We're starting up with a tracked bomb disposal robot for small clearance teams. Today they often walk up to a suspect object, because the big machines cost more than their van. The robot should drive up, look, pick the thing up and carry it away. It has to lift 5 kg, handle objects up to 100 mm across, reach a metre ahead of its own front, and stand 100 N straight down where it grips, the object's own weight included. The operator needs to see over a 0.9 m table. If the radio is jammed, they must keep control from 50 m away.

It has to get through a 600 mm gap and stand in a van bay 1 m long (tracks only, the arm can stick out). Keep it under 85 kg so four people can lift it. It should do 0.7 m/s on the flat, climb a 25 degree loading ramp and get up a 100 mm kerb. Three hours on a charge, please, at 25.6 V, because that's what the teams' chargers are for. The hull needs IP65; everything above it just gets rained on. An emergency stop must be category 1: brake first, then cut the power. A radio drop-out mustn't leave the robot dead beside a bomb.

We'll build about 30 a year, and I want the first four with teams by spring. We sell at 40,000 euros, so parts and labour have to stay under 22,000. We're a small machining and plate shop. The mill has three axes, and there's money for three or four simple moulds, but no dies.

The designer's answer:

**What the arm and tracks must carry**

I size for 75 kg of robot plus 5 kg of payload. For the arm's own weight I allow 7 kg for the upper arm, 7 kg for the forearm and 4 kg for wrist and gripper. The worst cases are the arm stretched out level with 5 kg, or with the 100 N pull.

**1. A short footing with a raised nose**

The belts touch the ground from the rear axle to the first road wheel, 475 mm. The front wheel's axle is 152 mm up, so a 100 mm kerb meets the belt below it.
- Turning on the spot at a friction of 0.8 takes 0.8 × 785 N × 0.475 m / 4 = 75 N m. The tracks give 2 × 306 N × 0.197 m = 121 N m.
- A belt flat to the front axle at 720 mm would need 113 N m and meet the kerb nose-on. It would resist tipping better. I give that up, and it costs lifting reach (decision 7).

Two road wheels a side share a bogie that rocks ±4°. The third is fixed.

**2. Track drives that don't carry the wheel**

Each rear sprocket has a 300 W gear motor giving 28 N m at 88 rpm. At the belt's 91.5 mm pitch radius, two give 612 N. With the payload aboard, the ramp needs 785 N × sin 25° = 332 N.

The sprocket's shaft runs in its own two 6005 bearings. The outer one's middle lies 1 mm from the belt's centre line, so the motor passes only torque.

Steel link tracks would add weight and many pieces. One mould makes an endless rubber belt round a bought aramid cord.

**3. Level rods take the forearm's moment off the shoulder**

With a plain elbow, the shoulder would carry the payload at 1.68 m: 49 N × 1.68 m = 82 N m. Instead two rods hold the elbow shaft level, and the forearm drives against that shaft. The shoulder then feels the payload only at the elbow, 49 N × 0.775 m = 38 N m. The forearm also keeps its angle while the upper arm lifts.

The elbow's peak of 140 N m loads the rods most with the arm high, where they act 48 mm from the arm's line: 2.9 kN over two rods. Their ends are rated at 10 kN and their load cells at 5 kN each.

**4. A screw strut at the shoulder**

- Need: 16 kg × 9.81 × 0.775 m + 27 N m for the upper arm = 149 N m with 5 kg, and 188 N m with the 100 N pull.
- A worm drive like the elbow's is rated at 95 N m, so it loses.
- A 1.8 N m motor on a 4 mm ball screw gives 1.8 × 2π / 0.004 m = 2.8 kN. At −6° the strut acts only 82 mm from the pivot, which still leaves 195 N m after losses.
- Dead centre lies near −18°, so travel ends at −6°. Above, the rods end it at 83°.

A ball screw runs back under load, so the motor's shaft has a 2.2 N m power-off brake. The peak of 290 N m puts 3.5 kN on the strut. The screw is rated at 8 kN, its thrust bearing at 6 kN and the load cell at 5 kN.

**5. Elbow, wrist and turret**

| Axis | Needed with 5 kg | Rated |
|---|---|---|
| Elbow | 49 N × 0.91 m + 45 N m own weight = 90 N m | 95 N m, peak 140 |
| Wrist pitch | 49 N × 0.365 m = 18 N m + own weight | 48 N m, peak 70 |
| Turret | (49 N × 1.51 m + 125 N m own weight) × sin 17° = 58 N m, stretched out on a 17° side slope | 13 N m × 88/18 = 64 N m, rated 60 |

Bought worm sets let both pitch motors lie inside the forearm. The elbow motor's 10 N m through 34:1 gives 136 N m even at 40 % efficiency. Above the rated 95 N m the elbow may move only briefly, and the computer sets the motor's brake as soon as the forearm stands still. Back through the worm, 136 N m puts at most 136 / 34 = 4 N m on the motor's shaft.

The forearm runs beside the upper arm, 110 mm off its middle, so the two can fold together at a sharp angle. The wrist brings the gripper back to the middle. The 100 N pull therefore twists the forearm by 11 N m, which is why plates and channels close it into a box. Sealed 6905 bearings carry the arm's pivots, and a crossed roller bearing rated at 29.5 kN carries the turret.

**6. Jaws that hold without power**

Parallel links open the pads to 121 mm. An M12 × 1.5 screw pulls a nut with 2,450 N. Each crank takes half at 24.5 mm and delivers it at 100 mm: 300 N at the pads, before pin friction. The thread locks itself, so a power cut doesn't drop the object.

**7. Living with the tipping limit**

The turret's axis is 65 mm behind the front edge of the footing. That buys reach ahead, and tipping becomes the robot's weak spot. The 7 kg battery sits at the rear as counterweight.

Load cells in strut and rods, joint encoders and a tilt sensor let the computer stop any move that would leave less than 3° to tipping. My estimate, from the turret's axis on level ground, is 5 kg to 0.7 m ahead and 1 kg at full reach. Both are to be tested.

That falls short of the brief. Before release the robot must get powered, self-locking nose feet that reach the floor in line with the front axle, and stand the 100 N at full reach on them; the model that follows has none yet. Their drive, weight and mounting are still to be worked out: the nose is 125 mm above the floor there and the front wheels hold the belts' underside about 70 mm up, so the raised feet have only 125 − 70 = 55 mm of height if they are to clear a kerb that the belts climb. Ahead, though not over the side, they add 65 kg × 9.81 × 0.245 m = 156 N m, and the pull takes 100 N × 1.20 m = 120 N m about them. Raised, each kilogram of them takes 9.81 N × 0.245 m = 2.4 N m off the belts' footing, so the estimate above must be redone with their weight. The computer must count them in, and raise them only when the belts alone can carry the load.

**8. Wires, stop and sealing**

- Two motor drivers sit in the forearm. Only two supply cores and one lead of three pairs, for data, video and 12 V, then have to cross the elbow shaft's 14 mm bore.
- A reel on the mast holds 60 m of control cable for when radio is jammed.
- A stop ramps all drives down in 1 s and sets the brakes. The contactor drops about 2 s later. Radio and cameras stay alive, and the operator can restart the drives after a drop-out. A pressed stop button can't be overridden.
- The hull is welded. Turret deck and mast strip lie in sealant on a milled rim. Only the service hatch has a gasket, squeezed from 2.5 to 2 mm on steel stops.

**Making 30 a year**

- Hull sides, decks, cheeks and arm plates: laser-cut aluminium, all but the cheeks pocketed for weight. No castings: dies are ruled out, and the money for moulds goes into the rubber.
- Hull pan: one 4 mm sheet with four bends.
- Blocks and gear cases: milled on three axes. The wrist housing takes four holdings.
- Wheels: turned phenolic laminate, about half aluminium's density.
- Reel shroud and spool, camera head and forearm end covers: sintered nylon, with no mould to pay for.
- Moulds: three, for the belt and two sizes of tyre.
- Bought: gear motors, worm sets, ball screw, bearings, slip rings, battery, drivers and cameras.

**Putting it together**

1. Weld the hull, machine its rim and bores, and fit the panel's switches and sockets.
2. Fit the track drives and bogies. Slide each belt on with the outer sprocket rim and wheels off, then add these, tension the belt and fit the rail.
3. Fit the electronics tray, the two fixed decks and the turret.
4. Fit the upper arm, strut, forearm, rods, wrist and gripper.
5. Fit the mast, reel and camera head.
6. Plug in through the hatch, strap in the battery and close up.

For service, the hatch comes off with arm and mast standing, and the battery lifts straight out.

**Check against the brief**

| Target | Verdict |
|---|---|
| 5 kg payload | Drives: not shown yet. On my weight allowances, with the load's centre at the pads, the elbow needs 90 of its rated 95 N m and the turret, on a 17° side slope, 58 of 60. The arm must be weighed and, if it takes either past its rating, lightened or given stronger drives before release. Hull: only close in, about 0.3 m ahead of the belts, and less with the weight of raised nose feet. Missed at full reach (decision 7) |
| 1 m ahead of the front | Reach met, 1.12 m; the 1 kg it may carry there is to be tested |
| 100 N down at the jaws | Drives: only briefly, and within peak only if the arm keeps to my weight allowances (elbow 91 + 45 = 136 of 140 N m), so it must be weighed; to stand it longer, the computer sets the elbow's brake (decision 5). Hull: missed, it tips with the arm well out (decision 7) |
| 100 mm objects | Met, 121 mm |
| See over 0.9 m | Met, camera at 1.04 m |
| Control from 50 m without radio | Length met, 60 m of cable; the operator's console is still to be chosen |
| 600 mm gap | Met, 524 mm over rail screws and reel knob, arm ahead |
| 1 m bay | Met, 0.90 m; 0.91 m with the tensioner right out |
| Under 85 kg | Estimated at 65 kg, perhaps 75 kg with every fitting, which leaves under 10 kg for the nose feet; to be weighed |
| 0.7 m/s | Met, π × 0.183 m × 88/60 = 0.84 m/s; the computer slows it when little tipping margin is left |
| 25° ramp, 100 mm kerb | Ramp thrust met; grip, tipping and kerb to be tested |
| 3 hours at 25.6 V | 640 Wh allows 213 W on average; to be tested |
| IP65 hull | To be tested; a plug hole in the side serves the leak test |
| Category 1 stop, no stranding | Designed in; to be tested |
| First four by spring | Not planned yet. Bought drives and sintered nylon help; the three moulds and the worm sets, finished to order, must be ordered early |
| 22,000 euros | Not costed. Served by cut plate, bought drives, sintered covers and only three moulds |

design.py (build123d, millimetres) builds the pieces and their assembly, and ends with product, the parts list, where each made piece names the folder of its shop programs. Its other words: bodies: what moves as one, the first standing still; joins: how the copies of a body hold; joints: a tree, each at 0 in the pose drawn; stops: copies that meet at the end of a range; loops: pins that close a linkage; couples: gears, screws, belts and cables; cables: drawn only; order: each copy with the way it comes from, and how far; show: about six seconds of the product at work; yearly: how many are made in a year; spec: the ratings, loads, sizes and flows of such a product; drives: what moves each axis; tools: tool points with their payload. Part 1 of 6:

FILE: design.py
"""Tracked bomb disposal robot: x to its right, y forward, z up, the origin on the floor under the rear axle."""
from collections import defaultdict, namedtuple
from contextlib import contextmanager
from math import acos, asin, atan2, cos, degrees, hypot, pi, radians, sin, tan

from build123d import *


X, Y, Z = Vector(1, 0, 0), Vector(0, 1, 0), Vector(0, 0, 1)


def polar(radius, angle, centre=(0, 0)):
    return centre[0] + radius * cos(radians(angle)), centre[1] + radius * sin(radians(angle))


def circle_of(diameter, count, start=0, centre=(0, 0)):
    return [polar(diameter / 2, start + 360 * k / count, centre) for k in range(count)]


def grid(xs, ys):
    return [(x, y) for x in xs for y in ys]


def heading(a, b):
    return degrees(atan2(b[1] - a[1], b[0] - a[0]))


# ---------------------------------------------------------------- sizes
UPPER_ANGLE, FORE_ANGLE, HAND_ANGLE, HEAD_ANGLE = 45, -56, -9, -25
JAW_ANGLE, CRANK_ANGLE = 15, 47

# Fits and threads
LEAD_IN, SLIP, END_PLAY = 0.5, 0.04, 0.1
EDGE_BREAK = 0.3  # milled on the open edges of the large plates, while small pieces are tumbled; both are drawn square
LIGHT_PRESS, FIRM_PRESS, PRESS, LAMINATE_PRESS = 0.008, 0.012, 0.015, 0.04
DRAWN_CUP_PRESS = 0.03  # R6, as a drawn cup wants in light alloy
PITCH = {3: 0.5, 4: 0.7, 5: 0.8, 6: 1, 8: 1.25, 10: 1.5, 12: 1.5, 20: 1}
TAP_DRILL = {3: 2.5, 4: 3.3, 5: 4.2, 6: 5, 8: 6.8, 10: 8.5, 12: 10.5, 20: 19}
CLEAR = {3: 3.4, 4: 4.5, 5: 5.5, 6: 6.6, 8: 9}
WELD_CLEAR = 5  # for M4 screws into the welded hull
SLEEVE_HOLE, GROMMET_HOLE, BUNG_T = 7, 14, 3
KEYS = {6: (2, 2, 1.2), 8: (3, 3, 1.8), 10: (3, 3, 1.8), 16: (5, 5, 3), 20: (3, 3, 1.8), 25: (8, 7, 4)}  # DIN 6885 by shaft: width, height, depth
KEY_PLAY, BACKLASH, WORM_BACKLASH = 0.2, 0.1, 0.2
CIRCLIPS = {20: 19, 25: 23.9}  # DIN 471 groove by shaft
CLIP_T, CLIP_GROOVE = 1.2, 1.3
BEARING_PLAY = 0.02  # radial clearance CN, ISO 5753
BEARINGS = {"6002": (15, 32, 9), "6004": (20, 42, 12), "6005": (25, 47, 12), "6802": (15, 24, 5), "6803": (17, 26, 5), "6805": (25, 37, 7), "6905": (25, 42, 9),
            "708": (8, 22, 7), "7004": (20, 42, 12)}
NEEDLE_BEARING, THRUST_BEARING = (15, 21, 12), (15, 28, 6)  # HK1512; AXK1528 with its washers and shims

# Gear motors: diameter, length, pilot, pilot height, shaft, shaft length, screw circle
TRACK_MOTOR = (70, 138, 50, 3, 16, 30, 70)  # hollow output; gearbox 60 long, brushless torque motor 48 (0.95 N m at 3000 rpm), brake 19, encoder 11
ARM_MOTOR = (42, 118, 25, 2, 8, 25, 36)
SLEW_MOTOR = (42, 118, 26, 2, 10, 30, 36)  # its pilot shares one bore with the pinion's bearing
SHOULDER_MOTOR = (38, 114, 20, 2, 8, 42, 30)  # gearbox 40 long, four-pole brushless motor 74 (0.16 N m at 8850 rpm); its brake is a unit of its own
SLIM_MOTOR = (36, 108, 20, 2, 8, 25, 30)  # in a can it leaves 4 mm all round, and 10 mm or more behind it, for its leads
JAW_MOTOR = (32, 94, 16, 2, 6, 22, 26)  # gearbox 42 long, brushless motor 44, encoder 8
TRACK_FLANGE, TRACK_HUB = 62, (25, 32)  # its square flange; the hollow output's diameter and length
BRAKE, BRAKE_HUB, BRAKE_SCREWS = (42, 26), (15, 17), circle_of(34, 4, 45)  # the shoulder's: diameter and length
TRACK_MOTOR_SCREWS = circle_of(TRACK_MOTOR[6], 4, 45)

# Hull; side outlines are (y, z)
HULL_HALF, SIDE_T, PAN_T, PAN_BEND = 150, 8, 4, 6
INNER_HALF = HULL_HALF - SIDE_T
TAIL_Y, NOSE_Y, FLOOR_Z, RIM_Z, NOSE_Z = -75, 750, 60, 224, 175
RIM_STOCK = 1  # milled off the rim after welding
DECK_REAR, DECK_FRONT, DECK_T, GASKET_T, GASKET_FREE = -5, 530, 6, 2, 2.5
FIXED_DECK_T = GASKET_T + DECK_T  # turret deck and mast strip lie on the bare rim; only the hatch has a gasket
DECK_Z = RIM_Z + FIXED_DECK_T
SLOPE_TOP, SLOPE_FOOT = (-7.18, 223.7), (TAIL_Y, 180)  # the panel's edge butts on the rear crossmember; the vee between them is welded from side to side
PAN_PATH = [SLOPE_TOP, SLOPE_FOOT, (TAIL_Y, FLOOR_Z), (520, FLOOR_Z), (NOSE_Y, 135), (NOSE_Y, NOSE_Z - PAN_T)]
BAR_W, BAR_H, BAR_SEAT, BULKHEAD_T, BULKHEAD_H = 15, 15, 2, 8, 60
BAR_HOLES = (-115, -55, 55, 115)  # clear of the turret's tail
TOP_BARS, FLOOR_BARS = (2.5, 293, 308), (41, 193, 444)
DECK_SEAM, SEAM_GAP = sum(TOP_BARS[1:]) / 2, 0.6
BULKHEAD_Y = DECK_FRONT - BULKHEAD_T / 2
SIDE_POCKET_DEPTH, BULKHEAD_POCKET = 5.5, (-130, 130, -44, -17)
NOSE_POCKETS, NOSE_WEB = [(side * 16, side * 82, 546, 734) for side in (1, -1)], 2
SIDE_POCKETS = [(56, 119, 74, 204), (145, 228, 88, 204), (264, 355, 74, 204), (381, 415, 74, 204), (441, 512, 128, 204), (520, 554, 92, 160), (648, 736, 140, 166)]
RIM_HOLES = (38, 128, 200, 270, 334, 390, 446, 502)
DECK_SCREWS = grid((SIDE_T / 2 - HULL_HALF, HULL_HALF - SIDE_T / 2), RIM_HOLES) + grid(BAR_HOLES, (*TOP_BARS, BULKHEAD_Y))
HATCH_SEAM, SEAM_BAR_W, SEAM_BAR_T, HATCH_SCREWS, SEAM_BAR_SCREWS = 89, 30, 10, grid((81,), (50, 120, 190, 255)), grid((98,), (19, 210, 270))
FRONT_DECK_SCREWS = [(x, y) for x, y in DECK_SCREWS if y > DECK_SEAM]
REAR_DECK_SCREWS = [(x, y) for x, y in DECK_SCREWS if y < DECK_SEAM and x < HATCH_SEAM] + HATCH_SCREWS
STRIP_SCREWS = [(x, y) for x, y in DECK_SCREWS if y < DECK_SEAM and x > HATCH_SEAM]
GASKET_STOP_D, GASKET_STOPS = 7, [(x, y) for x, y in REAR_DECK_SCREWS if x > -INNER_HALF]
DECK_DOWEL_Y = 418
DECK_DOWELS = grid((SIDE_T / 2 - HULL_HALF, HULL_HALF - SIDE_T / 2), (DECK_DOWEL_Y,))
DECK_POCKETS, DECK_POCKET_DEPTH = [(-130, 68, 172, 278), (-108, -24, 18, 160), (24, 68, 18, 160)], 4  # for lightness
TURRET_DECK_POCKETS, STRIP_POCKET = [(side * 106, side * 136, 322, 515) for side in (1, -1)], (108, 136, 180, 280)
TOW_X, TOW_Z, TOW_T, LEAK_TEST_PLUG = 18, 92, 8, (600, 108)
STOP_AT, TOGGLES, SOCKETS, GUARDS = (-112, 0), [(-52, -14), (-52, 14)], [(0, -14), (0, 14), (36, 0)], (-82, -24, 66)  # on the sloped panel
SOCKET_PIECES = ("Panel socket", "Charging socket", "Panel socket")  # the charger's plug fits no data socket, and no data plug fits the live one
GUARD_D, GUARD_SPAN, GUARD_H, GUARD_BEND = 6, 50, 26, 12
ANTENNA_AT, ANTENNA_L, REAR_CAMERA_AT = (-131, 20), 250, (0, 80)
NOSE_UNITS, NOSE_UNIT_Y, FOOT_SPAN, FOOT_T = (-98, 0, 98), 645, 76, 4
FOOT_SCREWS = [(0, -FOOT_SPAN / 2), (0, FOOT_SPAN / 2)]

# Running gear
TRACK_X, TRACK_W, BELT_T, CLEAT_H, CORD_DEPTH = 197, 80, 6, 5, 1.5
TRACK_TEETH, TOOTH_ROOT, TOOTH_TIP, TOOTH_H, TOOTH_W, CLEAT_L = 41, 28, 14, 20, 16, 26
CORD_W, CORD_T = 78, 1
REAR_D, ROAD_D, FRONT_D = 180, 128, 142
REAR_AXLE = (0, BELT_T + CLEAT_H + REAR_D / 2)
ROAD_AXLES = [(y, BELT_T + CLEAT_H + ROAD_D / 2) for y in (175, 325, 475)]
FRONT_AXLE = (720, 152)
WHEEL_W, DISC_D, DISC_GAP, WHEEL_HOLE = 68, 104, 22, 15
WHEEL_RECESS = (51, 93, 14)  # in the face toward the hull: inside and outside diameter, depth
WHEEL_HOLES, HUB_CAP_SCREWS = circle_of(70, 8, 22.5), circle_of(41, 3, 60)
HUB_CAP_D, HUB_CAP_T = 50, 3
ARM_T, AXLE_FOOT = 10, 3
AXLE_X, AXLE_L = HULL_HALF + ARM_T, AXLE_FOOT + WHEEL_W + END_PLAY
BOGIE_AT, BOGIE_T, BOGIE_SWING, BOGIE_HUB = (250, 114), 8, 4, 26
BOGIE_WAIST = (23, 14, 58)  # diameter, from, to
BOGIE_PLAY, BUSH_FLANGE_T = 0.4, 1  # end play between the axle's foot and the bolt's flange
BOGIE_HUB_Z = AXLE_FOOT + BUSH_FLANGE_T
BOGIE_HUB_L = AXLE_L - BOGIE_PLAY - BUSH_FLANGE_T - BOGIE_HUB_Z
POSTS, POST_D = [(y, 145) for y in (132, 368, 428)], 14
RAIL_X, RAIL_T, RAIL_Y, RAIL_Z, RAIL_TIP = 240, 12, (10, 582), (155, 177), 20
RAIL_GROOVES, RAIL_GROOVE_W, RAIL_GROOVE_DEPTH = [(28, 114), (150, 350), (446, 564)], 8, 16  # in its underside, for lightness
BRACKET_SCREWS, SLIDER_SCREWS, SLIDER_TRAVEL = [(455, 112), (495, 112)], [(608, 152), (634, 152)], (8, 10)  # travel back and forward
SLIDER_REAR, JACK_Y, JACK_L, JACK_SCREWS = 586, 566, 50, [(566, 140), (566, 164)]
SPROCKET_TEETH, STAR_W, DRUM_D, DRUM_SPIGOT, RIM_W, WEB_X, WEB_T = 12, TOOTH_W + 2, 116, 9, 27, 220, 8
STAR_TURN, DRUM_BORE = 180 / SPROCKET_TEETH, DRUM_D - 8
RIM_SCREWS, SPROCKET_SCREWS = circle_of(133, 3), circle_of(45, 4, 45)
DRIVE_BEARINGS, DRIVE_SEAL, DRIVE_HOUSING_L, DRIVE_FLANGE, DRIVE_STUB, DRIVE_KEY = (1, 40), 53, 60, (60, 64, 72), (-37, -3), (-21, 28)  # from the hull's side

# Electrics: length, width, height, sockets along each side, place
BATTERY, BATTERY_AT, STRAP_T, STRAP_W, BATTERY_STOP_L = (190, 126, 140), (-30, 117), 2, 80, 80
WELD_BEVEL = 5
BATTERY_STOP = [(side * x, z) for side in (1, -1) for x, z in ((BAR_W / 2 - WELD_BEVEL, -BAR_H), (BAR_W / 2, WELD_BEVEL - BAR_H), (BAR_W / 2, 0))[::side]]
FOAM_W, FOAM_T, FOAM_FREE, FOAM_Y = 30, 2, 3, 42
TRAY_T, TRAY_Z, TRAY_HOLES, STRAP_HOLES = 3, FLOOR_Z + PAN_T + BAR_H, (-110, 110), (-30, 30)
UNITS = {"Main fuse": (50, 24, 24, 2, (-105, 222)), "Service fuse": (50, 24, 24, 2, (-105, 250)), "Contactor": (64, 44, 48, 2, (-38, 239)),
         "Track driver": (120, 66, 30, 4, (68, 242)), "Arm driver": (80, 52, 22, 4, (-90, 314)), "Fuse block": (96, 44, 26, 5, (14, 314)),
         "Tilt sensor": (50, 30, 18, 2, (104, 314)), "Computer": (130, 76, 45, 7, (64, 392))}
SOCKET_PITCH = 15
BOARD, BOARD_AT, BOARD_HOLES, STANDOFF_H = (100, 70, 1.6), (-72, 392), grid((-45, 45), (-30, 30)), 8
BOARD_TERMINALS = {**{f"J{k + 1}": (15 * k - 30, -27) for k in range(5)}, "J6": (22, 27), "J7": (-25, 27), "J8": (4, 27)}

# Turret; plan outlines are (x, y) from its axis
TURRET_Y, BASE_D, BASE_WALL, BASE_H = 410, 208, 8, 25
SEAL_SEAT, SEAL_SECTION, SEAL_H = 195, 6.5, 8  # seat, section and fitted height of a V-ring VL-200
TABLE_Z, TABLE_T, TABLE_D = 258, 8, 216  # the V-ring wants a counterface 20 mm wider than its seat
TABLE_TOP = TABLE_Z + TABLE_T
SLEW_MODULE, SLEW_TEETH, SLEW_PINION, SLEW_FACE, SLEW_GEAR_H = 1.5, 88, 18, 12, 24
SLEW_BEARING, SLEW_SEAT_Z, SLEW_PILOT = (55, 120, 15), 9, 70
SLEW_ANGLE, SLEW_RANGE, SLEW_OVERRUN = 208, 100, 5
SLEW_AT = polar(SLEW_MODULE * (SLEW_TEETH + SLEW_PINION) / 2, SLEW_ANGLE)
STIRRUP_BUSH = (16, 18, 9, 24)  # bore, outside, length, flange
STIRRUP_HALF, STIRRUP_H, STIRRUP_FLOOR, STIRRUP_SCREWS, STIRRUP_DOWELS = 41, 24, 9, grid((-2,), (-24, 24)), grid((-4.5,), (-35, 35))
STIRRUP_DOWEL_D, STIRRUP_DOWEL_L = 4, 16
DOWEL_SLOT_L, DOWEL_SLOT_DEPTH = 5, 6.5  # the table takes one dowel in a hole, the other in a slot that points at it and is blind against rain
SLEW_STOP_R = 88
SLEW_STOPS = [polar(SLEW_STOP_R, SLEW_ANGLE + side * (SLEW_RANGE + SLEW_OVERRUN + degrees(asin((STIRRUP_HALF + 5) / SLEW_STOP_R)))) for side in (1, -1)]
OUTER_RING_SCREWS, INNER_RING_SCREWS, GEAR_SCREWS = circle_of(105, 8), circle_of(65, 8), circle_of(105, 4, 22.5)
TABLE_SCREWS = [p for p in INNER_RING_SCREWS if abs(p[1]) > 1]  # the other two lie under the cheeks
BASE_SCREWS = circle_of(BASE_D - BASE_WALL, 4, 45)
CAN_D, CAN_BORE, CAN_L, CAN_FLANGE, CAN_FLANGE_T, PEDESTAL_H = 47, 44, 87, 50, 4, 62
SLEW_LEAD_Z, STRUT_LEAD_Z = 56, 76  # where the motors' cables enter
CAN_SCREWS = grid((-20.5, 20.5), (-20.5, 20.5))
PEDESTAL_SCREWS = CAN_SCREWS[1:]  # the outer corner lies over the V-ring's lip
CHEEK_X, CHEEK_T, CHEEK_SCREWS, TIES, TIE_D = 32, 8, (222, 262, 350, 448), [(282, 280), (430, 287)], 14
LEFT_GLAND, RIGHT_GLAND = (292, 312), (375, 300)
CHEEK_SOCKET, CHEEK_SOCKET_SCREWS = (324, 298), grid((-9.5, 9.5), (-9.5, 9.5))
PEAR_R, PEAR_TIP_R, PEAR_DROP, PEAR_H, PEAR_DEPTH, PEAR_SCREWS = 44, 26, 84, 26, 21, [(-32, -37), (32, -37)]
PEAR_PILOT, PEAR_BOSS_R, PEAR_FLOOR, PEAR_RECESS_D = 0.1, 15, 17.5, 40  # play on the bearing cup; the floor sets the read head level with its ring
READER, READER_GAP, READER_SCREWS = (18, 24, 10), 0.2, [(14, -7), (14, 7)]  # each head is set to its gap against a plug gauge in the bore beside it
TURRET_CABLES = {"slew": (-9, 4, 5), "strut": (9, -4, 5), "tool": (-2, -11, 4), "encoder": (-10, -6, 3), "arm": (3, 6, 8)}  # x, y, diameter
RING_D, RING_W, RING_L, SLEW_RING_D, SLEW_RING_Z, CABLE_TUBE = 41, 8, 12.5, 54, -44, (35, 40)

# Arm; each link has u along it, v across it and w along its hinge
SHOULDER, UPPER_L, UPPER_H, UPPER_HALF, UPPER_T = (235, 378), 775, 84, 25, 5
FORE_L, FORE_H, FORE_X, FORE_GAP, FORE_T = 545, 106, 83, 45, 4
FORE_MID = FORE_X + FORE_T + FORE_GAP / 2
ELBOW = polar(UPPER_L, UPPER_ANGLE, SHOULDER)
WRIST = polar(FORE_L, FORE_ANGLE, ELBOW)
SHOULDER_RANGE = (-6, 83)  # above level: the strut's dead centre ends it below, the level rods meet the arm's back above
ELBOW_RANGE, WRIST_RANGE, TILT_RANGE = (-100, 80), (-90, 90), (-45, 90)
SPACERS, SPACER_V, SPACER_T, SPACER_SPAN, COVER_T, COVER_SPAN = (130, 313, 503), (-20, 20), 12, (-38, 26), 2, (75, 652)
ARM_TIE_U, ARM_TIE_T, UPPER_GLAND, FORE_GLAND, CLIP_REACH, CLIP_ANGLE = 596, 16, (161, -5), (370, 0), 13, 130
COVER_GROOVE_W, COVER_GROOVE_DEPTH, ARM_TIE_WAY = 2.5, 2, -17
HARNESS_WAYS = [*[(u - SPACER_T / 2, 0) for u in SPACERS[1:]], (ARM_TIE_U - ARM_TIE_T / 2, ARM_TIE_WAY)]
COVER_GROOVES = (SPACER_SPAN[0] - COVER_GROOVE_W / 2, SPACER_SPAN[1] + COVER_GROOVE_W / 2)
LOAD_CELL_D, LOAD_CELL_L, LOAD_CELL_STUD = 16, 16, 12  # one in each level rod and one under the strut's eye
AMPLIFIER, CELL_GLAND = (50, 24, 14, 2, (634, 8)), (614, -22)  # sized like the units on the tray
LEAD_CLIP, LEAD_CLIP_REACH, WRIST_LEAD_D = (485, -11), 11, 4.5
UPPER_POCKETS, UPPER_WEB = [(46, 114, -32, 22), (176, 297, -32, 22), (329, 487, -32, 22), (519, 578, -32, 22)], 2.5  # inside the plates
FORE_POCKETS, FORE_WEB = [(100, 188, -30, 30), (204, 260, -30, 30), (288, 344, -30, 30), (388, 478, -30, 30)], 2
FORE_DRIVERS = (232, 316)  # elbow and wrist pitch; roll and jaws
HUB_D, HUB_PILOT, HUB_WAIST, HUB_SCREWS = 64, 36, (40, 18), circle_of(51, 4, 45)
PIVOT_D, COLLAR_D, CUP_D, CUP_PILOT, CUP_T, CUP_SPIGOT, CUP_SCREWS = 25, 30, 66, 48, 6, 5, circle_of(57, 4, 45)
JOURNAL_D = PIVOT_D + LIGHT_PRESS  # k6
CUP_SEAT = BEARINGS["6905"][2] - CUP_SPIGOT
BARREL_L, LEVER_T, LEVER_HUB, LEVER_PIN_W, CABLE_HOLE, CABLE_HOLE_W = 43, 14, 44, -16, 10, 15.5
EAR = (-38, 87)  # the level rods' pin, from the shoulder
EAR_AT, LEVER_L, LEVER_ANGLE = (SHOULDER[0] + EAR[0], SHOULDER[1] + EAR[1]), hypot(*EAR), heading((0, 0), EAR)
ROD_D, ROD_WALL, ROD_X, ROD_START, YOKE_L, YOKE_W, YOKE_H, YOKE_SLOT = 15, 4.5, 13, 27, 120, 45, 20, 92
ROD_L = UPPER_L - ROD_START - LOAD_CELL_L - YOKE_L
FORE_SCREWS, FORE_SCREW_V, CHANNEL_SPAN, CHANNEL_H, CHANNEL_T, END_WALL = (105, 230, 355, 480), 41, (95, 488), 18, 4, 2.5
ELBOW_HEAD, WRIST_HEAD = (0, 12, 65), (FORE_L, 12, 56)
ELBOW_CAP_SCREWS, WRIST_CAP_SCREWS = [(-59, 12), (84, -47), (84, 51)], [(FORE_L + 50, 12), (497, -45), (FORE_L - 8, 61.5)]
CHANNEL_POCKET, CHANNEL_WEB = (103, 480, -15, 15), 2
WORM_MODULE, WORM_D, WORM_L, WORM_FACE, ELBOW_TEETH, WRIST_TEETH = 2, 22, 30, 18, 34, 24
WORM_ROOT, WORM_LEAD = WORM_D - 2.4 * WORM_MODULE, pi * WORM_MODULE
WORM_COLLAR, WORM_FLOAT, WORM_MOTOR_TURN = 2.5, 0.06, 22.5
WORM_MOTOR_SCREWS = circle_of(ARM_MOTOR[6], 4, WORM_MOTOR_TURN)
ELBOW_TILT, WRIST_TILT = 16, 12  # the worms lean so that their motors lie inside the forearm
TAIL_BLOCK, MOTOR_BLOCK = (-38.5, -26.5, 15, 10), (28.5, 43, 21, 13)  # along the worm from, to; half height; screws

# Strut: z along it from its foot, x toward its motor
STRUT_FOOT, STRUT_X, STRUT_U = (480, 300), 66, 675
STRUT_TOP = polar(STRUT_U, UPPER_ANGLE, SHOULDER)
STRUT_CASE, STRUT_HEAD_TOP, STRUT_MOTOR_Z, STRUT_BEARINGS = (6, 41), 86, 46, (14, 42)
SHEATH_D, SHEATH_WALL, SHEATH_SEAT, STRUT_NOSE, NOSE_COLLAR = 26, 1.5, (60, 70), (302, 356), (32, 9)
WIPER_T, WIPERS, SCRAPER, NIPPLE, BALL_ROOT_D = 3, 3, (21, 6), (4, 4, 13), 11.8  # scraper: diameter, length; nipple: thread, length, place
TUBE_COLLAR, BRAKE_Z = (25, 3), 18
STRUT_HEEL, TAIL_CAP_D, TAIL_CAP = 13, 18, (-29.5, -8)
STRUT_TEETH, STRUT_OFFSET, STRUT_GEAR_Z, STRUT_FACE = 44, 44, 28, 12  # module 1
STRUT_SCREWS = grid((-20, 21), (-20, 20))
TUBE_D, TUBE_BORE, TUBE_TOP, BALL_NUT_D, BALL_NUT_L, BALL_SCREW_D, BALL_LEAD, BALL_SCREW_L, EYE_L, EYE_W = 22, 15, 312, 25.5, 32, 14, 4, 405, 32, 16
FOOT_BRACKET_SCREWS = (472, 498)  # outside the V-ring's lip

# Wrist and gripper: z along the gripper, x up, y to the right
PITCH_Z, HOUSING_Z, HOUSING_SIDE, ROLL_MOTOR_Z, ROLL_FLOOR = 14, (-12, 56), 34, 22, 28
ROLL_TEETH, ROLL_GEAR_Z, ROLL_FACE = (34, 28, 24), 30, 13  # spindle, idler, pinion; module 1
IDLER_X, IDLER_SEAT, IDLER_PIN = (ROLL_TEETH[0] + ROLL_TEETH[1]) / 2, 7, (8, 32)  # the pin sits that deep in both housing and cover
ROLL_X = IDLER_X + (ROLL_TEETH[1] + ROLL_TEETH[2]) / 2
ROLL_BARREL_D, ROLL_FLANGE_D, ROLL_BEARINGS, SPINDLE_END, SLIP_CAN = 44, 62, (-13, 50), 81, (50, 68)
ROLL_FLANGE_SCREWS, ROLL_COVER_SCREWS = [polar(28, a) for a in (-25, 90, 145)], grid((26, 71), (-21, 21))
WRIST_SCREWS = grid((-19, 19), (-10, 10))
SLIP_RING = (22, 36, 14)  # case, length, rotor
SLIP_LID_T, SLIP_LID_SCREWS, GLAND_H = 4, circle_of(43, 4), 17
ROLL_POCKET, PINION_BEARING_Z = 17, 46
COLLAR_Z, COLLAR_W, COLLAR_SCREW_Z, JAW_CASE_Z, PALM_Z = 62, 36, 72, (87, 102), (102, 112)
JAW_TEETH, JAW_OFFSET, JAW_GEAR_Z, JAW_FACE, JAW_CASE_SCREWS = 36, -36, 93, 8, grid((19, -18), (-19.5, 19.5))  # module 1
PALM_GAP, PALM_T, NOSE_BLOCK_Z = 26, 4, (150, 168)
PALM_SCREWS, NOSE_BLOCK_SCREWS, RISER_SCREWS, RISER_H = grid((107,), (-36, 36)), grid((163,), (-8, 8)), [(122, 0), (142, 0)], 16
CRANK_AT, GUIDE_AT, LINK_L, LINK_T, FORK_T, NUT_PIN = (132, 36), (150, 22), 100, 16, 10, 11.5
JAW_RANGE = (-5, 31)
FORK_ANGLE = -90 - sum(JAW_RANGE) / 2
GUIDE_PIN = (GUIDE_AT[0] - CRANK_AT[0], GUIDE_AT[1] - CRANK_AT[1])
KNUCKLE_L, KNUCKLE_H, FINGER_SPAN, FINGER_H, FINGER_T, FINGER_Y = 47, 34, (28, 122), 30, 10, -9
TIP_SPAN, TIP_T, PAD_T, FINGER_SCREWS, TIP_SCREWS = (96, 176), 5, 3, [(37, -8), (37, 8)], [(103, 0), (115, 0)]
FINGER_HOLE, PAD_GAP = (86, 0), (131, 151)

# Mast, cable reel and camera head
MAST_AT, MAST_FOOT_X, MAST_FOOT_Y, MAST_FOOT_H, MAST_LIP = (126, 98), 92, (28, 172), 22, (4, 10)  # the lip ends 12 mm above the cleats
MAST_FOOT_POCKETS, MAST_FOOT_WEB = [(106, 139, 34, 66), (106, 139, 130, 166)], 6
MAST_DECK_SCREWS, SOCKET_SCREWS = [(98, 42), (98, 158)], circle_of(42, 4, 45)
MAST_RIM_SCREWS = [(x, y) for x, y in STRIP_SCREWS if x > INNER_HALF and MAST_FOOT_Y[0] < y < MAST_FOOT_Y[1]]
MAST_HOLE, MAST_CABLES = 18, {"head": (-3, 0, 5), "reel": (3, 0, 3)}
SOCKET_D, SOCKET_H, SOCKET_DEPTH, SOCKET_SET_SCREWS = 56, 176, 96, (100, 160)
MAST_D, UPPER_MAST_D, MAST_WALL, MAST_TOP, UPPER_MAST = 35, 30, 2, 798, (720, 895)
MAST_COLLAR_SCREW, MAST_TRAVEL, MAST_KEYWAY, DOG_D = 8, (75, 30), (4.2, 1.2), 4  # travel down and up; keyway's width and depth
MAST_BOTTOM = DECK_Z + MAST_FOOT_H + SOCKET_H - SOCKET_DEPTH
REEL_AT, REEL_X, REEL_D, REEL_W, REEL_BACK, SPOOL_D, SPOOL_CORE, SPOOL_Z = (129, 567), 150, 200, 84, 6, 188, 100, (15, 90)
CLAMP_V, CLAMP_T, CLAMP_SCREWS, KNOB_R, REEL_CLIP_Z, REEL_LEAD_Z = (-40, 45), 20, (-17, 17), 74, 58, 555
FELT_Z, FELT_T, SHIM_T, WAVE_WASHER, WAVE_FITTED = 12.2, 3, 1, (21.4, 25.6, 0.3, 1.6), 1.4
SPOOL_HUB_END = REEL_CLIP_Z + END_PLAY - 2 * SHIM_T - WAVE_FITTED
REEL_AXLE_SCREWS, REEL_CAP_SCREWS = circle_of(38, 3, 90), circle_of(50, 3, 60)
GUIDE_START, GUIDE_ANGLE, GUIDE_L, GUIDE_D, GUIDE_WALL = (-74, 70), 171, 150, 12, 2
SERVO_D, SERVO_L, SERVO_H, SERVO_SCREWS, SERVO_FLANGE_SCREWS = 44, 42, 46, circle_of(37, 4, 45), circle_of(22, 4, 45)
MAST_CAP_T, PAN_BOX, PAN_FLOOR, TILT_Z, TILT_X, PAN_LID_SCREWS = 5, (-34, 24, -54, 30, 70), 5, 44, 28, [(-26, -46), (16, -46), (-26, 22)]
HEAD_CENTRE, HEAD_R, HEAD_HALF, HEAD_EDGE, HEAD_WALL, HOOD, WINDOW = (-12, 48), 75, 48, 30, 3, (80, 72), (46, 3, 68)
HEAD_LIP, HEAD_LIP_H, HEAD_LIP_PLAY = 1.4, 3, 0.25
HEAD_SCREWS, ZOOM_SCREWS = [polar(50, a, HEAD_CENTRE) for a in (75, 160, 225)], [(HEAD_CENTRE[0] + u, HEAD_CENTRE[1]) for u in (-10, 35)]


def strut_length(angle):
    top = polar(STRUT_U, angle, SHOULDER)
    return hypot(top[0] - STRUT_FOOT[0], top[1] - STRUT_FOOT[1])


def nut_place(angle):
    """Where the jaw nut stands when the finger links have swung out by that angle."""
    return CRANK_AT[0] + (CRANK_AT[1] - NUT_PIN) * tan(radians(angle - sum(JAW_RANGE) / 2))


def worm_distance(teeth):
    return (WORM_D + teeth * WORM_MODULE) / 2


# ---------------------------------------------------------------- sketches
def corner(before, point, after, radius):
    """Start, middle and end of the arc that rounds a corner."""
    a, b = (before - point).normalized(), (after - point).normalized()
    half = radians(a.get_angle(b)) / 2
    return point + a * (radius / tan(half)), point + (a + b).normalized() * (radius / sin(half) - radius), point + b * (radius / tan(half))


def closed(arcs):
    """The face inside arcs (three points) and corners (one point), joined by straight lines."""
    edges = []
    for arc, following in zip(arcs, arcs[1:] + arcs[:1]):
        if len(arc) == 3:
            edges.append(Edge.make_three_point_arc(*arc))
        if (following[0] - arc[-1]).length > 1e-6:
            edges.append(Edge.make_line(arc[-1], following[0]))
    return Face(Wire(edges))


def outline(*corners):
    """A polygon; a third number rounds that corner."""
    p = [Vector(*c[:2]) for c in corners]
    return closed([corner(p[k - 1], p[k], p[(k + 1) % len(p)], c[2]) if c[2:] and c[2] else (p[k],) for k, c in enumerate(corners)])


def oblong(x0, x1, y0, y1, radius=0):
    return outline((x0, y0, radius), (x1, y0, radius), (x1, y1, radius), (x0, y1, radius))


def disc(diameter, centre=(0, 0)):
    return Face(Wire.make_circle(diameter / 2, Plane((*centre, 0))))


def wrap_angles(circles):
    """From and to what angle a band lies on each circle (x, y, r), anticlockwise; a negative r is a hollow."""
    leave = [heading(a, b) - degrees(acos((a[2] - b[2]) / hypot(b[0] - a[0], b[1] - a[1]))) for a, b in zip(circles, circles[1:] + circles[:1])]
    return [(leave[k - 1], leave[k - 1] + (leave[k] - leave[k - 1]) % 360 - 360 * (c[2] < 0)) for k, c in enumerate(circles)]


def wrapped(*circles):
    """The face inside a band round circles; r = 0 is a sharp corner."""
    return closed([[Vector(*polar(c[2], a, c)) for a in ((a0, (a0 + a1) / 2, a1) if c[2] else (a0,))] for c, (a0, a1) in zip(circles, wrap_angles(circles))])


def folded(path, thickness, radius):
    """The section of a bent sheet that lies to the left of a path."""
    p, near, far = [Vector(*q) for q in path], [], []
    left = [Z.cross(b - a).normalized() for a, b in zip(p, p[1:])]
    for k, point in enumerate(p):
        a, b = left[max(k - 1, 0)], left[min(k, len(left) - 1)]
        other, turn = point + (a + b) * (thickness / (1 + a.dot(b))), a.cross(b).Z
        near.append((point.X, point.Y, radius + thickness * (turn > 0) if 0 < k < len(left) else 0))
        far.append((other.X, other.Y, radius + thickness * (turn < 0) if 0 < k < len(left) else 0))
    return outline(*near, *far[::-1])


def tooth_half(module, teeth, backlash, radius):
    """Half the angle that a 20 degree involute tooth spans at that radius."""
    pitch = module * teeth / 2
    base = pitch * cos(radians(20))
    involute = lambda r: tan(acos(min(base / r, 1))) - acos(min(base / r, 1))
    return degrees(pi / 2 / teeth - backlash / 2 / pitch + involute(pitch) - involute(radius))


def gear_outline(module, teeth, backlash):
    """One of the teeth lies on +x."""
    root, tip = module * teeth / 2 - 1.25 * module, module * teeth / 2 + module
    half = lambda r: tooth_half(module, teeth, backlash, r)
    radii, edges = [root + (tip - root) * k / 6 for k in range(7)], []
    point = lambda r, a: Vector(*polar(r, a))
    for k in range(teeth):
        a, step = 360 * k / teeth, 360 / teeth
        edges += [Edge.make_spline([point(r, a - half(r)) for r in radii]),
                  Edge.make_three_point_arc(point(tip, a - half(tip)), point(tip, a), point(tip, a + half(tip))),
                  Edge.make_spline([point(r, a + half(r)) for r in radii[::-1]]),
                  Edge.make_three_point_arc(point(root, a + half(root)), point(root, a + step / 2), point(root, a + step - half(root)))]
    return Face(Wire(edges))


def stepped(outside, inside=(), lead_in=LEAD_IN):
    """Half section of a turned piece from runs (diameter, from, to), low to high; outside corners get a lead-in chamfer."""
    points = [(d / 2, z) for d, *ends in outside for z in ends]
    points += [(d / 2, z) for d, *ends in inside or [(0, outside[0][1], outside[-1][2])] for z in ends][::-1]
    p, corners = [Vector(*q) for k, q in enumerate(points) if q != points[k - 1]], []
    for k, point in enumerate(p):
        a, b = p[k - 1] - point, p[(k + 1) % len(p)] - point
        if lead_in and point.X and b.cross(a).Z > 0 and abs(a.dot(b)) < 1e-6 and min(a.length, b.length) > 2.4 * lead_in:
            corners += [point + a.normalized() * lead_in, point + b.normalized() * lead_in]
        else:
            corners.append(point)
    return Plane.XZ * closed([(c,) for c in corners])


def clip_groove(diameter, z):
    """The run of a circlip groove that starts at z."""
    return CIRCLIPS[diameter], z, z + CLIP_GROOVE


# ---------------------------------------------------------------- features, added to the open BuildPart
ON_END = (Align.CENTER, Align.CENTER, Align.MIN)
Hole = namedtuple("Hole", "kind spot way diameter depth")
HOLES = []  # the hole table of what has been built


def pad(sketch, start, end, plane=Plane.XY, mode=Mode.ADD):
    extrude(plane.offset(start) * sketch, end - start, dir=plane.z_dir, mode=mode)


def pocket(sketch, start, end, plane=Plane.XY):
    pad(sketch, start, end, plane, Mode.SUBTRACT)


def turn(outside, inside=(), lead_in=LEAD_IN):
    revolve(stepped(outside, inside, lead_in), Axis.Z)


def level(points, z, centre=(0, 0)):
    return [(centre[0] + x, centre[1] + y, z) for x, y in points]


def hollow(spots, way, diameter, depth):
    with Locations(*[Plane(p, z_dir=way) for p in spots]):
        Cylinder(diameter / 2, depth, align=ON_END, mode=Mode.SUBTRACT)


def drill(spots, way, diameter, depth, kind="drill"):
    HOLES.extend(Hole(kind, Vector(p), way, diameter, depth) for p in spots)
    hollow(spots, way, diameter, depth)


def ream(spots, way, diameter, depth):
    """An H7 bore."""
    drill(spots, way, diameter, depth, "fit")


def ream_blind(spots, way, diameter, depth):
    """An H7 bore, with room under it for the reamer's lead."""
    ream(spots, way, diameter, depth)
    hollow(spots, way, diameter, depth + 0.8)
    hollow(spots, way, diameter - 0.2, depth + 1.5)


def sink(spots, way, diameter, mouth):
    HOLES.extend(Hole("sink", Vector(p), way, mouth, (mouth - diameter) / 2) for p in spots)
    with Locations(*[Plane(p, z_dir=way) for p in spots]):
        Cone(mouth / 2, diameter / 2, (mouth - diameter) / 2, align=ON_END, mode=Mode.SUBTRACT)


def seat(spots, way, diameter, depth):
    """An H7 bore with its lead-in."""
    ream(spots, way, diameter, depth)
    sink(spots, way, diameter, diameter + 2 * LEAD_IN)


def countersink(spots, way, size, depth):
    """Clearance holes for ISO 10642 screws."""
    drill(spots, way, CLEAR[size], depth)
    sink(spots, way, CLEAR[size], 2.24 * size)


def tap(spots, way, size, depth, blind=True):
    drill(spots, way, size, depth, "tap")
    if blind:
        hollow(spots, way, TAP_DRILL[size], depth + 2 * PITCH[size])


def keyway(shaft, start, end):
    """A hub's keyway, on +x."""
    width, height, depth = KEYS[shaft]
    pocket(oblong(0, shaft / 2 + height - depth + KEY_PLAY, -width / 2, width / 2), start, end)


def key_seat(shaft, z, length):
    """A shaft's closed keyway, P9, on +x."""
    width, depth = KEYS[shaft][0] - PRESS, KEYS[shaft][2]
    pocket(oblong(-width / 2, width / 2, z - length / 2, z + length / 2, width / 2), shaft / 2 - depth, shaft, Plane.YZ)


# ---------------------------------------------------------------- hull
PANEL = Plane((0, (SLOPE_TOP[0] + SLOPE_FOOT[0]) / 2 + 2.7, (SLOPE_TOP[1] + SLOPE_FOOT[1]) / 2 + 1.74), X, (0, SLOPE_FOOT[1] - SLOPE_TOP[1], SLOPE_TOP[0] - SLOPE_FOOT[0]))
GUARD_FEET = grid(GUARDS, (-GUARD_SPAN / 2, GUARD_SPAN / 2))
STRAP_HALF, STRAP_RISE = BATTERY[1] / 2 + 0.5, BATTERY[2] + FOAM_T - BAR_H
STRAP_END = FLOOR_BARS[1] + WELD_CLEAR - BATTERY_AT[1]  # its foot lifts out past the track motor
STRAP_PATH = [(-STRAP_END, 0), (-STRAP_HALF, 0), (-STRAP_HALF, STRAP_RISE), (STRAP_HALF, STRAP_RISE), (STRAP_HALF, 0), (STRAP_END, 0)]
STRAP_SCREWS = grid(STRAP_HOLES, [y - BATTERY_AT[1] for y in FLOOR_BARS[:2]])
TRAY_SCREWS, TRAY_STUDS = grid(TRAY_HOLES, FLOOR_BARS[1:2]), grid(TRAY_HOLES, FLOOR_BARS[2:])


def unit_screws(length):
    return [(4 - length / 2, 0), (length / 2 - 4, 0)]


def bar_seat(first, last, bottom, face):
    """Locates the ends of the bars from y = first to last for welding; its corners are relieved for theirs."""
    half, play = BAR_W / 2, 0.1
    pocket(oblong(first - half - play, last + half + play, bottom, bottom + BAR_H + play), *face)
    for centre in grid((first - half + 1.5, last + half - 1.5), [z for z in (bottom + 1.5, bottom + BAR_H - 1.5) if z < RIM_Z - 3]):
        pocket(disc(6.4, centre), *face)


def hull_side(inside):
    """inside gives from where to where a pocket of some depth runs. Rim, drive bore and threads are cut after welding."""
    with BuildPart() as side:
        bends = [(*p, PAN_BEND + PAN_T) for p in PAN_PATH[1:-1]]
        pad(outline((DECK_REAR, RIM_Z), SLOPE_TOP, *bends, (NOSE_Y, NOSE_Z), (DECK_FRONT, NOSE_Z, 4), (DECK_FRONT, RIM_Z)), 0, SIDE_T)
        for field in SIDE_POCKETS:
            pocket(oblong(*field, 11), *inside(SIDE_POCKET_DEPTH))
        for y in FLOOR_BARS:
            bar_seat(y, y, TRAY_Z - BAR_H, inside(BAR_SEAT))
        for bars in (TOP_BARS[:1], TOP_BARS[1:]):
            bar_seat(bars[0], bars[-1], RIM_Z + RIM_STOCK - BAR_H, inside(BAR_SEAT))
        ream(level([REAR_AXLE], 0), Z, TRACK_MOTOR[2], SIDE_T)
        drill(level(TRACK_MOTOR_SCREWS, 0, REAR_AXLE), Z, CLEAR[5], SIDE_T)
        drill(level(BRACKET_SCREWS, 0), Z, CLEAR[8], SIDE_T)
        tap(level(POSTS + [BOGIE_AT, LEAK_TEST_PLUG] + SLIDER_SCREWS, 0), Z, 8, SIDE_T, blind=False)
        tap(level(JACK_SCREWS, 0), Z, 5, SIDE_T, blind=False)
        tap([(y, RIM_Z, SIDE_T / 2) for y in RIM_HOLES], -Y, 4, 11)
        ream([(DECK_DOWEL_Y, RIM_Z, SIDE_T / 2)], -Y, 4, 8)
        hollow([(DECK_DOWEL_Y, RIM_Z, SIDE_T / 2)], -Y, 4, 11.1)  # room for the reamer's lead
    return side.part


def make_left_hull_side():
    return hull_side(lambda depth: (SIDE_T - depth, SIDE_T))


def make_right_hull_side():
    return hull_side(lambda depth: (0, depth))


def make_hull_pan():
    """Sloped panel, rear plate, floor and nose, bent from one sheet."""
    with BuildPart() as pan:
        pad(folded(PAN_PATH, PAN_T, PAN_BEND), -INNER_HALF, INNER_HALF, Plane.YZ)
        for spots, diameter in (([STOP_AT], 16.2), (TOGGLES + SOCKETS, 12.2), (GUARD_FEET, GUARD_D + 0.2)):
            drill([PANEL.from_local_coords(p) for p in level(spots, 0)], -PANEL.z_dir, diameter, PAN_T)
    return pan.part


def hull_bar(height, holes):
    with BuildPart() as bar:
        pad(oblong(-INNER_HALF - BAR_SEAT, INNER_HALF + BAR_SEAT, -BAR_W / 2, BAR_W / 2), -height, 0)
        tap([(x, 0, 0) for x in holes], -Z, 4, 9)
    return bar.part


def make_crossmember():
    return hull_bar(BAR_H - RIM_STOCK, BAR_HOLES)


def make_floor_bar():
    return hull_bar(BAR_H, [*TRAY_HOLES, *[BATTERY_AT[0] + x for x in STRAP_HOLES]])


def make_battery_stop():
    """Welded to the floor in its bevels, and dressed flush."""
    with BuildPart() as bar:
        pad(outline(*BATTERY_STOP), -BATTERY_STOP_L / 2, BATTERY_STOP_L / 2, Plane.YZ)
    return bar.part


def make_bulkhead():
    with BuildPart() as bar:
        pad(oblong(-INNER_HALF, INNER_HALF, -BULKHEAD_T / 2, BULKHEAD_T / 2), RIM_STOCK - BULKHEAD_H, 0)
        pocket(oblong(*BULKHEAD_POCKET, 11), BULKHEAD_T / 2 - SIDE_POCKET_DEPTH, BULKHEAD_T / 2, Plane.XZ)
        tap([(x, 0, 0) for x in BAR_HOLES], -Z, 4, 11)
    return bar.part


def make_nose_deck():
    with BuildPart() as plate:
        pad(oblong(-INNER_HALF, INNER_HALF, DECK_FRONT, NOSE_Y), 0, PAN_T)
        for field in NOSE_POCKETS:
            pocket(oblong(*field, 11), 0, PAN_T - NOSE_WEB)
        drill([(x, NOSE_UNIT_Y, 0) for x in NOSE_UNITS], Z, SLEEVE_HOLE, PAN_T)  # cable ways
        tap([p for x in NOSE_UNITS for p in level(FOOT_SCREWS, 0, (x, NOSE_UNIT_Y))], Z, 4, PAN_T, blind=False)
    return plate.part


def make_towing_lug():
    with BuildPart() as lug:
        pad(wrapped((0, 16, 0), (-13, 0, 12), (0, -16, 0)), 0, TOW_T)
        drill([(-13, 0, 0)], Z, 11, TOW_T)
    return lug.part


def make_switch_guard():
    half = GUARD_SPAN / 2
    with BuildPart() as guard:
        with BuildLine(Plane.YZ):
            FilletPolyline((-half, -PAN_T), (-half, GUARD_H), (half, GUARD_H), (half, -PAN_T), radius=GUARD_BEND)
        with BuildSketch(Plane((0, -half, -PAN_T))):
            Circle(GUARD_D / 2)
        sweep()
    return guard.part


def make_deck():
    """Carries the turret. It is screwed and dowelled straight on to the milled rim, on a film of flange sealant."""
    centre = (0, TURRET_Y)
    with BuildPart() as deck:
        pad(oblong(-HULL_HALF, HULL_HALF, DECK_SEAM + SEAM_GAP / 2, DECK_FRONT, 3), 0, FIXED_DECK_T)
        for field in TURRET_DECK_POCKETS:
            pocket(oblong(*field, 11), 0, DECK_POCKET_DEPTH)
        ream([(*centre, 0)], Z, SLEW_PILOT, FIXED_DECK_T)
        ream(level(DECK_DOWELS, 0), Z, 4, FIXED_DECK_T)
        drill(level(FRONT_DECK_SCREWS, 0), Z, WELD_CLEAR, FIXED_DECK_T)
        drill(level(BASE_SCREWS, 0, centre), Z, CLEAR[4], FIXED_DECK_T)
        drill(level(GEAR_SCREWS, 0, centre), Z, CLEAR[6], FIXED_DECK_T)
        tap(level(SLEW_STOPS, 0, centre), Z, 6, FIXED_DECK_T, blind=False)
        tap(level(READER_SCREWS, 0, (SLEW_RING_D / 2 + READER_GAP, TURRET_Y)), Z, 3, FIXED_DECK_T, blind=False)
    return deck.part


def make_rear_deck():
    """The hatch to battery, fuses and plugs; it comes off with the arm and the mast left standing."""
    with BuildPart() as deck:
        pad(oblong(-HULL_HALF, HATCH_SEAM - SEAM_GAP / 2, DECK_REAR, DECK_SEAM - SEAM_GAP / 2, 3), 0, DECK_T)
        for field in DECK_POCKETS:
            pocket(oblong(*field, 11), 0, DECK_POCKET_DEPTH)
        drill(level(REAR_DECK_SCREWS, 0), Z, WELD_CLEAR, DECK_T)
        drill(level([ANTENNA_AT], 0), Z, 12.2, DECK_T)
        drill(level([REAR_CAMERA_AT], 0), Z, SLEEVE_HOLE, DECK_T)
        tap(level(FOOT_SCREWS, 0, REAR_CAMERA_AT), Z, 4, DECK_T, blind=False)
    return deck.part


def make_mast_deck():
    """The strip beside the hatch that the mast stands on; like the turret's deck it lies on the bare rim."""
    with BuildPart() as deck:
        pad(oblong(HATCH_SEAM + SEAM_GAP / 2, HULL_HALF, DECK_REAR, DECK_SEAM - SEAM_GAP / 2, 3), 0, FIXED_DECK_T)
        pocket(oblong(*STRIP_POCKET, 11), 0, DECK_POCKET_DEPTH)
        drill(level(STRIP_SCREWS + SEAM_BAR_SCREWS, 0), Z, WELD_CLEAR, FIXED_DECK_T)
        drill(level([MAST_AT], 0), Z, MAST_HOLE, FIXED_DECK_T)
        drill(level(MAST_DECK_SCREWS, 0), Z, CLEAR[5], FIXED_DECK_T)
    return deck.part


def make_seam_bar():
    """Hangs under the mast's strip and carries the edge of the hatch."""
    with BuildPart() as bar:
        pad(oblong(HATCH_SEAM - SEAM_BAR_W / 2, HATCH_SEAM + SEAM_BAR_W / 2, TOP_BARS[0] + (BAR_W + SEAM_GAP) / 2, TOP_BARS[1] - (BAR_W + SEAM_GAP) / 2), -SEAM_BAR_T, 0)
        tap(level(HATCH_SCREWS + SEAM_BAR_SCREWS, 0), -Z, 4, SEAM_BAR_T, blind=False)
        tap(level(MAST_DECK_SCREWS, 0), -Z, 5, SEAM_BAR_T, blind=False)
    return bar.part

def make_deck_gasket():
    """Seals the hatch, which squeezes it by a fifth, down to the steel stops in its holes."""
    with BuildPart() as gasket:
        pad(oblong(-HULL_HALF, HATCH_SEAM + SEAM_GAP / 2, DECK_REAR, DECK_SEAM + SEAM_GAP / 2, 3), 0, GASKET_FREE)
        pocket(oblong(2 - INNER_HALF, HATCH_SEAM - SEAM_BAR_W / 2, TOP_BARS[0] + BAR_W / 2, TOP_BARS[1] - BAR_W / 2, 3), 0, GASKET_FREE)
        drill(level([p for p in REAR_DECK_SCREWS if p not in GASKET_STOPS], 0), Z, CLEAR[4], GASKET_FREE)
        drill(level(GASKET_STOPS, 0), Z, GASKET_STOP_D, GASKET_FREE)
    return gasket.part


def bung(diameter, cables):
    """Two of them close a bore round its cables, each (x, y, diameter). They are slit with a knife, laid round the cables once the plugs are through, and sealed in."""
    with BuildPart() as plug:
        pad(disc(diameter + 0.4), 0, BUNG_T)
        for x, y, size in cables:
            pocket(disc(size, (x, y)), 0, BUNG_T)
    return plug.part


def make_turret_bung():
    return bung(CABLE_TUBE[0], TURRET_CABLES.values())


def make_mast_bung():
    return bung(MAST_HOLE, MAST_CABLES.values())


def make_battery_pad():
    """Squeezed by a third under the strap."""
    with BuildPart() as foam:
        pad(oblong(-STRAP_W / 2, STRAP_W / 2, -FOAM_W / 2, FOAM_W / 2, 2), 0, FOAM_FREE)
    return foam.part


def make_battery_strap():
    with BuildPart() as strap:
        pad(folded(STRAP_PATH, STRAP_T, STRAP_T), -STRAP_W / 2, STRAP_W / 2, Plane.YZ)
        drill(level(STRAP_SCREWS, 0), Z, WELD_CLEAR, STRAP_T)
    return strap.part


def make_electronics_tray():
    rear, front, notch = FLOOR_BARS[1] - BAR_W / 2, FLOOR_BARS[2] + BAR_W / 2, STRAP_W / 2 + 4
    with BuildPart() as tray:
        pad(oblong(-135, 135, rear, front, 4), 0, TRAY_T)
        pocket(oblong(BATTERY_AT[0] - notch, BATTERY_AT[0] + notch, rear - BAR_W, rear + BAR_W + 2, 3), 0, TRAY_T)
        for x, y in TRAY_STUDS:
            pocket(oblong(x - 3, x + 3, y - 4, y + BAR_W, 3), 0, TRAY_T)  # the front edge slides under two studs
        drill(level(TRAY_SCREWS, 0), Z, WELD_CLEAR, TRAY_T)
        for length, width, _, _, place in UNITS.values():
            if width > 40:
                pocket(Pos(*place) * oblong(12 - length / 2, length / 2 - 12, 8 - width / 2, width / 2 - 8, 5), 0, TRAY_T)
        units = [p for length, _, _, _, place in UNITS.values() for p in level(unit_screws(length), 0, place)]
        tap(units + level(BOARD_HOLES, 0, BOARD_AT), Z, 3, TRAY_T, blind=False)
    return tray.part


def make_power_board():
    length, width, thickness = BOARD
    with BuildPart() as board:
        pad(oblong(-length / 2, length / 2, -width / 2, width / 2), 0, thickness)
        drill(level(BOARD_HOLES, 0), Z, 3.2, thickness)
    return board.part


# ---------------------------------------------------------------- running gear
def track_circles(grow=0):
    return tuple((*axle, d / 2 + grow) for axle, d in ((REAR_AXLE, REAR_D), (ROAD_AXLES[-1], ROAD_D), (FRONT_AXLE, FRONT_D)))


def track_stations():
    """A place on the belt's inner face for each tooth, x outward; the first lies under the rear axle."""
    circles, runs = track_circles(), []
    angles = wrap_angles(circles)
    for k, (circle, (start, end)) in enumerate(zip(circles, angles)):
        a, b = polar(circle[2], end, circle), polar(circles[(k + 1) % 3][2], end, circles[(k + 1) % 3])
        runs += [(radians(end - start) * (circle[2] + CORD_DEPTH), circle, start, True), (hypot(b[0] - a[0], b[1] - a[1]), circle, end, False)]
    total, stations = sum(run[0] for run in runs), []
    for k in range(TRACK_TEETH):
        along = (runs[0][0] + k * total / TRACK_TEETH) % total
        for length, circle, angle, curved in runs:
            if along <= length:
                angle += degrees(along / (circle[2] + CORD_DEPTH)) * curved
                stations.append(Pos(*polar(circle[2], angle, circle)) * Rot(0, 0, angle) * Pos(0, 0 if curved else along))
                break
            along -= length
    return stations


def make_track_cord():
    """The tension member, on the pitch line of the teeth; one edge stands on the floor of the mould."""
    with BuildPart() as cord:
        pad(wrapped(*track_circles(CORD_DEPTH + CORD_T / 2)), -TRACK_W / 2, CORD_W - TRACK_W / 2)
        pocket(wrapped(*track_circles(CORD_DEPTH - CORD_T / 2)), -TRACK_W / 2, CORD_W - TRACK_W / 2)
    return cord.part


def make_track():
    """Endless belt, moulded round its cord, with cleats outside and a row of drive and guide teeth inside."""
    cord = make_track_cord()
    tooth = outline((3, -TOOTH_ROOT / 2 - 1), (3, TOOTH_ROOT / 2 + 1), (-TOOTH_H, TOOTH_TIP / 2), (-TOOTH_H, -TOOTH_TIP / 2))
    cleat = outline((2, -CLEAT_L / 2), (BELT_T + CLEAT_H + 3, 4 - CLEAT_L / 2), (BELT_T + CLEAT_H + 3, CLEAT_L / 2 - 4), (2, CLEAT_L / 2))
    with BuildPart() as track:
        pad(wrapped(*track_circles(BELT_T)), -TRACK_W / 2, TRACK_W / 2)
        pocket(wrapped(*track_circles()), -TRACK_W / 2, TRACK_W / 2)
        extrude([station * cleat for station in track_stations()], TRACK_W / 2, both=True)
        pad(wrapped(*track_circles(BELT_T + CLEAT_H)), -TRACK_W, TRACK_W, mode=Mode.INTERSECT)
        extrude([station * tooth for station in track_stations()], TOOTH_W / 2, both=True)
        add(cord, mode=Mode.SUBTRACT)
    return track.part


def make_sprocket():
    web, step = WEB_X - TRACK_X, 360 / SPROCKET_TEETH
    inner, outer = -STAR_W / 2 - DRUM_SPIGOT, web + WEB_T
    star = [c for k in range(SPROCKET_TEETH) for c in ((*polar(78, k * step), -11.3), (*polar(80.9, k * step + STAR_TURN), 9))]
    with BuildPart() as sprocket:
        turn([(DRUM_D - 0.1, inner, outer)], [(DRUM_BORE, inner, web), (DRIVE_FLANGE[0], web, web + 2), (0, web + 2, outer)])
        pad(wrapped(*star), -STAR_W / 2, STAR_W / 2)
        pocket(disc(DRUM_BORE), -STAR_W / 2, STAR_W / 2)
        tap(level(circle_of(2 * RIM_SCREWS[0][0], 6, STAR_TURN), STAR_W / 2), -Z, 5, STAR_W, blind=False)
        countersink(level(SPROCKET_SCREWS, outer), -Z, 6, WEB_T)
    return sprocket.part


def make_sprocket_rim():
    """Carries the belt beside the teeth; the scallops shed mud."""
    with BuildPart() as rim:
        turn([(REAR_D, 0, RIM_W)], [(DRUM_D, 0, RIM_W)], lead_in=1)
        drill(level(circle_of(REAR_D + 14, SPROCKET_TEETH, 15), 0), Z, 24, RIM_W)
        drill(level(RIM_SCREWS, RIM_W), -Z, CLEAR[5], RIM_W)
        drill(level(RIM_SCREWS, RIM_W), -Z, 9.5, 8)
        drill(level([p for k, p in enumerate(circle_of(144, SPROCKET_TEETH)) if k % 4], 0), Z, 20, RIM_W - 4)  # for lightness
    return rim.part


def make_drive_housing():
    _, bore, width = BEARINGS["6005"]
    first, second = DRIVE_BEARINGS
    with BuildPart() as housing:
        turn([(TRACK_MOTOR[2] - SLIP, -3, 0), (82, 0, 10), (56, 10, DRIVE_HOUSING_L)],
             [(bore, -3, first + width), (bore - 6, first + width, second), (bore, second, DRIVE_HOUSING_L)])  # H7: only the turning rings are pressed
        drill(level(TRACK_MOTOR_SCREWS, 0), Z, CLEAR[5], 10)
    return housing.part


def make_drive_shaft():
    """Its keyed stub plugs into the gear motor's hollow output."""
    flange, under, top = DRIVE_FLANGE
    groove, shoulder = DRIVE_BEARINGS[0] - CLIP_GROOVE, DRIVE_BEARINGS[1] + BEARINGS["6005"][2]
    with BuildPart() as shaft:
        turn([(TRACK_MOTOR[4] - SLIP / 2, *DRIVE_STUB), (JOURNAL_D, DRIVE_STUB[1], groove), clip_groove(PIVOT_D, groove), (JOURNAL_D, DRIVE_BEARINGS[0], shoulder), (COLLAR_D, shoulder, under),
              (flange - SLIP, under, top)], [(0, DRIVE_STUB[0], 10), (14, 10, top)])
        key_seat(TRACK_MOTOR[4], *DRIVE_KEY)
        tap(level(SPROCKET_SCREWS, top), -Z, 6, top - under, blind=False)
    return shaft.part


def make_wheel():
    """Twin discs on one hub; the track's teeth run between them."""
    _, bore, width = BEARINGS["6002"]
    half, gap, tight = WHEEL_W / 2, DISC_GAP / 2, bore - LAMINATE_PRESS
    recess = disc(WHEEL_RECESS[1]) - disc(WHEEL_RECESS[0])
    with BuildPart() as wheel:
        turn([(DISC_D, -half, -gap), (HUB_CAP_D, -gap, gap), (DISC_D, gap, half)], [(tight, -half, width - half), (bore - 5, width - half, half - width), (tight, half - width, half)])
        pocket(recess, -half, WHEEL_RECESS[2] - half)
        drill(level(WHEEL_HOLES, half), -Z, WHEEL_HOLE, WHEEL_W)
        tap(level(HUB_CAP_SCREWS, half), -Z, 3, 8.5)
    return wheel.part


def tyre(diameter):
    width = (WHEEL_W - DISC_GAP) / 2
    with BuildPart() as ring:
        revolve(Plane.XZ * outline((DISC_D / 2, 0), (diameter / 2, 0, 3), (diameter / 2, width, 3), (DISC_D / 2, width)), Axis.Z)
    return ring.part


def make_road_tyre():
    return tyre(ROAD_D)


def make_front_tyre():
    return tyre(FRONT_D)


def make_hub_cap():
    with BuildPart() as cap:
        pad(disc(HUB_CAP_D), 0, HUB_CAP_T)
        drill([(0, 0, 0)], Z, 23, HUB_CAP_T)
        drill(level(HUB_CAP_SCREWS, 0), Z, CLEAR[3], HUB_CAP_T)
    return cap.part


def make_axle():
    with BuildPart() as axle:
        turn([(24, 0, AXLE_FOOT - 1), (19, AXLE_FOOT - 1, AXLE_FOOT), (BEARINGS["6002"][0] + LIGHT_PRESS, AXLE_FOOT, AXLE_L)], [(8.5, 0, AXLE_L)])
    return axle.part
